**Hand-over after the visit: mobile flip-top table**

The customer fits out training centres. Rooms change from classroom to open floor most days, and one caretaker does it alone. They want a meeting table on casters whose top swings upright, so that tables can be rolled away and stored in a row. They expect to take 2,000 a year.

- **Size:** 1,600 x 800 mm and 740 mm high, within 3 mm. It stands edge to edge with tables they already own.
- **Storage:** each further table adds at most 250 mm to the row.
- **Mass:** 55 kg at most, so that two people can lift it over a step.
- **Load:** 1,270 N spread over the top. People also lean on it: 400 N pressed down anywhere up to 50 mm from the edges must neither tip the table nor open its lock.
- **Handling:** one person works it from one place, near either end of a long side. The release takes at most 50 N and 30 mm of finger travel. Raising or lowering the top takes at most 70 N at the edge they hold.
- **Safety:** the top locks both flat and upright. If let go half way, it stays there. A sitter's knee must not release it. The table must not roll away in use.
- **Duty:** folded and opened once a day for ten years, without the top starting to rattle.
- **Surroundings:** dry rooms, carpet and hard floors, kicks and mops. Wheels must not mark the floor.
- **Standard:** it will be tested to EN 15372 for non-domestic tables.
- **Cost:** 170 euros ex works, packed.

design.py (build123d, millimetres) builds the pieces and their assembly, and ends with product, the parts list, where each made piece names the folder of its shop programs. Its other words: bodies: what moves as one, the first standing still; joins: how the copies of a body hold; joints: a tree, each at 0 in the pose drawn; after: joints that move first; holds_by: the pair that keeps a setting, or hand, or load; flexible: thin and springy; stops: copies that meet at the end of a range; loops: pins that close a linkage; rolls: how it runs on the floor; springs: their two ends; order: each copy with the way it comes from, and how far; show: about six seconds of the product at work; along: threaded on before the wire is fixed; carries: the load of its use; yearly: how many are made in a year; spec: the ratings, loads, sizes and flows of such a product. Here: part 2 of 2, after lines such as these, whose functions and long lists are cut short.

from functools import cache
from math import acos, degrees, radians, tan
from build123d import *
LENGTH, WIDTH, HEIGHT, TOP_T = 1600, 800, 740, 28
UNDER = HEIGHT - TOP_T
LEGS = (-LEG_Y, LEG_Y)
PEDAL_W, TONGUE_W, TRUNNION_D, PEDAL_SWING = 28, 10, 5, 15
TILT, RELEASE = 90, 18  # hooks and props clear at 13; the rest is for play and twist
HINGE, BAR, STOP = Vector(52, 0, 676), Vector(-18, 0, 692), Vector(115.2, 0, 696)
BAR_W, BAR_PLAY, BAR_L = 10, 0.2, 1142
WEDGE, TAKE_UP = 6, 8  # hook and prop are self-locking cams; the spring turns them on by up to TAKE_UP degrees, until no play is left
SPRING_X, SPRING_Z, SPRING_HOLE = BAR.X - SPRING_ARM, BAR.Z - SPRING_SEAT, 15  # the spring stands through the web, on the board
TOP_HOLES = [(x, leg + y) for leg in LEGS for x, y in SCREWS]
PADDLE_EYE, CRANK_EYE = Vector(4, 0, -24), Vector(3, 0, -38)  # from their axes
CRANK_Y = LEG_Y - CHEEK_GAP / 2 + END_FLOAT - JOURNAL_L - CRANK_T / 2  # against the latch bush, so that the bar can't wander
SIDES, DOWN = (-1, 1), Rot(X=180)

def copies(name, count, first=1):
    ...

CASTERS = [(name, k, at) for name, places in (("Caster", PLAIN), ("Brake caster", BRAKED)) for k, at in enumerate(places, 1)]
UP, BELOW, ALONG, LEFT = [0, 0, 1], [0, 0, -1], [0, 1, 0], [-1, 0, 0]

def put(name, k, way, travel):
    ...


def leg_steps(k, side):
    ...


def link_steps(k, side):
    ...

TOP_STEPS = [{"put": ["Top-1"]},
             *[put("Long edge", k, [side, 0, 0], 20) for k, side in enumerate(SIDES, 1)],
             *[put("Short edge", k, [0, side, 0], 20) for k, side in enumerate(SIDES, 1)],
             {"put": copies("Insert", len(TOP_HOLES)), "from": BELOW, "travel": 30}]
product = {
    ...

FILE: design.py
    "loops": [{"between": [f"link {k}", "release"], "at": BAR + CRANK_EYE + Vector(0, side * CRANK_Y), "axis": ALONG} for k, side in enumerate(SIDES, 1)],

    "stops": [{"joint": "tilt", "at": 0, "between": ["Bracket-1", "Rest pad-1"]},
              {"joint": "tilt", "at": TILT, "between": ["Stop sleeve-1", "Head-1"]},
              {"joint": "release", "at": -TAKE_UP, "between": ["Latch-1", "Bracket-1"]},
              {"joint": "release", "at": RELEASE, "between": ["Latch-1", "Bracket-1"]}],
    "springs": [{"copy": f"Spring-{k}", "from": ["top", [SPRING_X, y, UNDER]], "to": ["release", [SPRING_X, y, SPRING_Z]]} for k, y in enumerate(LEGS, 1)],
    "order": [{"put": ["Beam-1"]}, *leg_steps(1, -1), *leg_steps(2, 1),
              put("Front cover", 1, [0, -1, 0], 30), put("Rear cover", 1, ALONG, 30),
              *link_steps(1, -1), *link_steps(2, 1), put("Release bar", 1, ALONG, BAR_L + 10),
              {"put": copies("Crank screw", 2), "from": LEFT, "travel": 20},
              {"put": copies("Spring", 2), "from": UP, "travel": 40},
              {"group": "top", "steps": TOP_STEPS}, {"put": ["@top"], "from": UP, "travel": 30},
              *[{"put": copies(name, len(TOP_HOLES)), "from": BELOW, "travel": 60} for name in ("Bracket washer", "Bracket screw")]],
    "show": [{"move": {"pedal 1": PEDAL_SWING, "pedal 2": PEDAL_SWING}, "seconds": 0.4},
             {"move": {"release": RELEASE, "tilt": 0}, "seconds": 0.4},
             {"move": {"release": RELEASE, "tilt": TILT}, "seconds": 1.6},
             {"move": {"release": 0, "tilt": TILT, "pedal 1": 0, "pedal 2": 0}, "seconds": 0.4},
             {"move": {"caster swivel 1": 108, "caster swivel 2": 62, "brake caster swivel 1": 175, "brake caster swivel 2": -25}, "seconds": 1},
             {"move": {"roll": 300}, "seconds": 1},
             {"move": {"release": RELEASE, "tilt": TILT}, "seconds": 0.4},
             {"move": {"release": RELEASE, "tilt": 0}, "seconds": 1.6},
             {"move": {"release": 0, "tilt": 0}, "seconds": 0.3}],
    "rolls": {"along": [1, 0, 0], "wheels": [[f"{name} wheel {k}".lower(), f"{name} tread-{2 * k}"] for name, k, _ in CASTERS]},  # it rolls any way, once the casters have swung round
    "carries": [{"on": ["Top-1"], "newtons": 1270}],
    "spec": {"size": [LENGTH, WIDTH, HEIGHT],  # the casters stay within it, whichever way they trail
             "loads": [{"on": "Top-1", "newtons": 400, "way": BELOW, "at": [side * (WIDTH / 2 - 50), 0, HEIGHT]} for side in SIDES]},
}
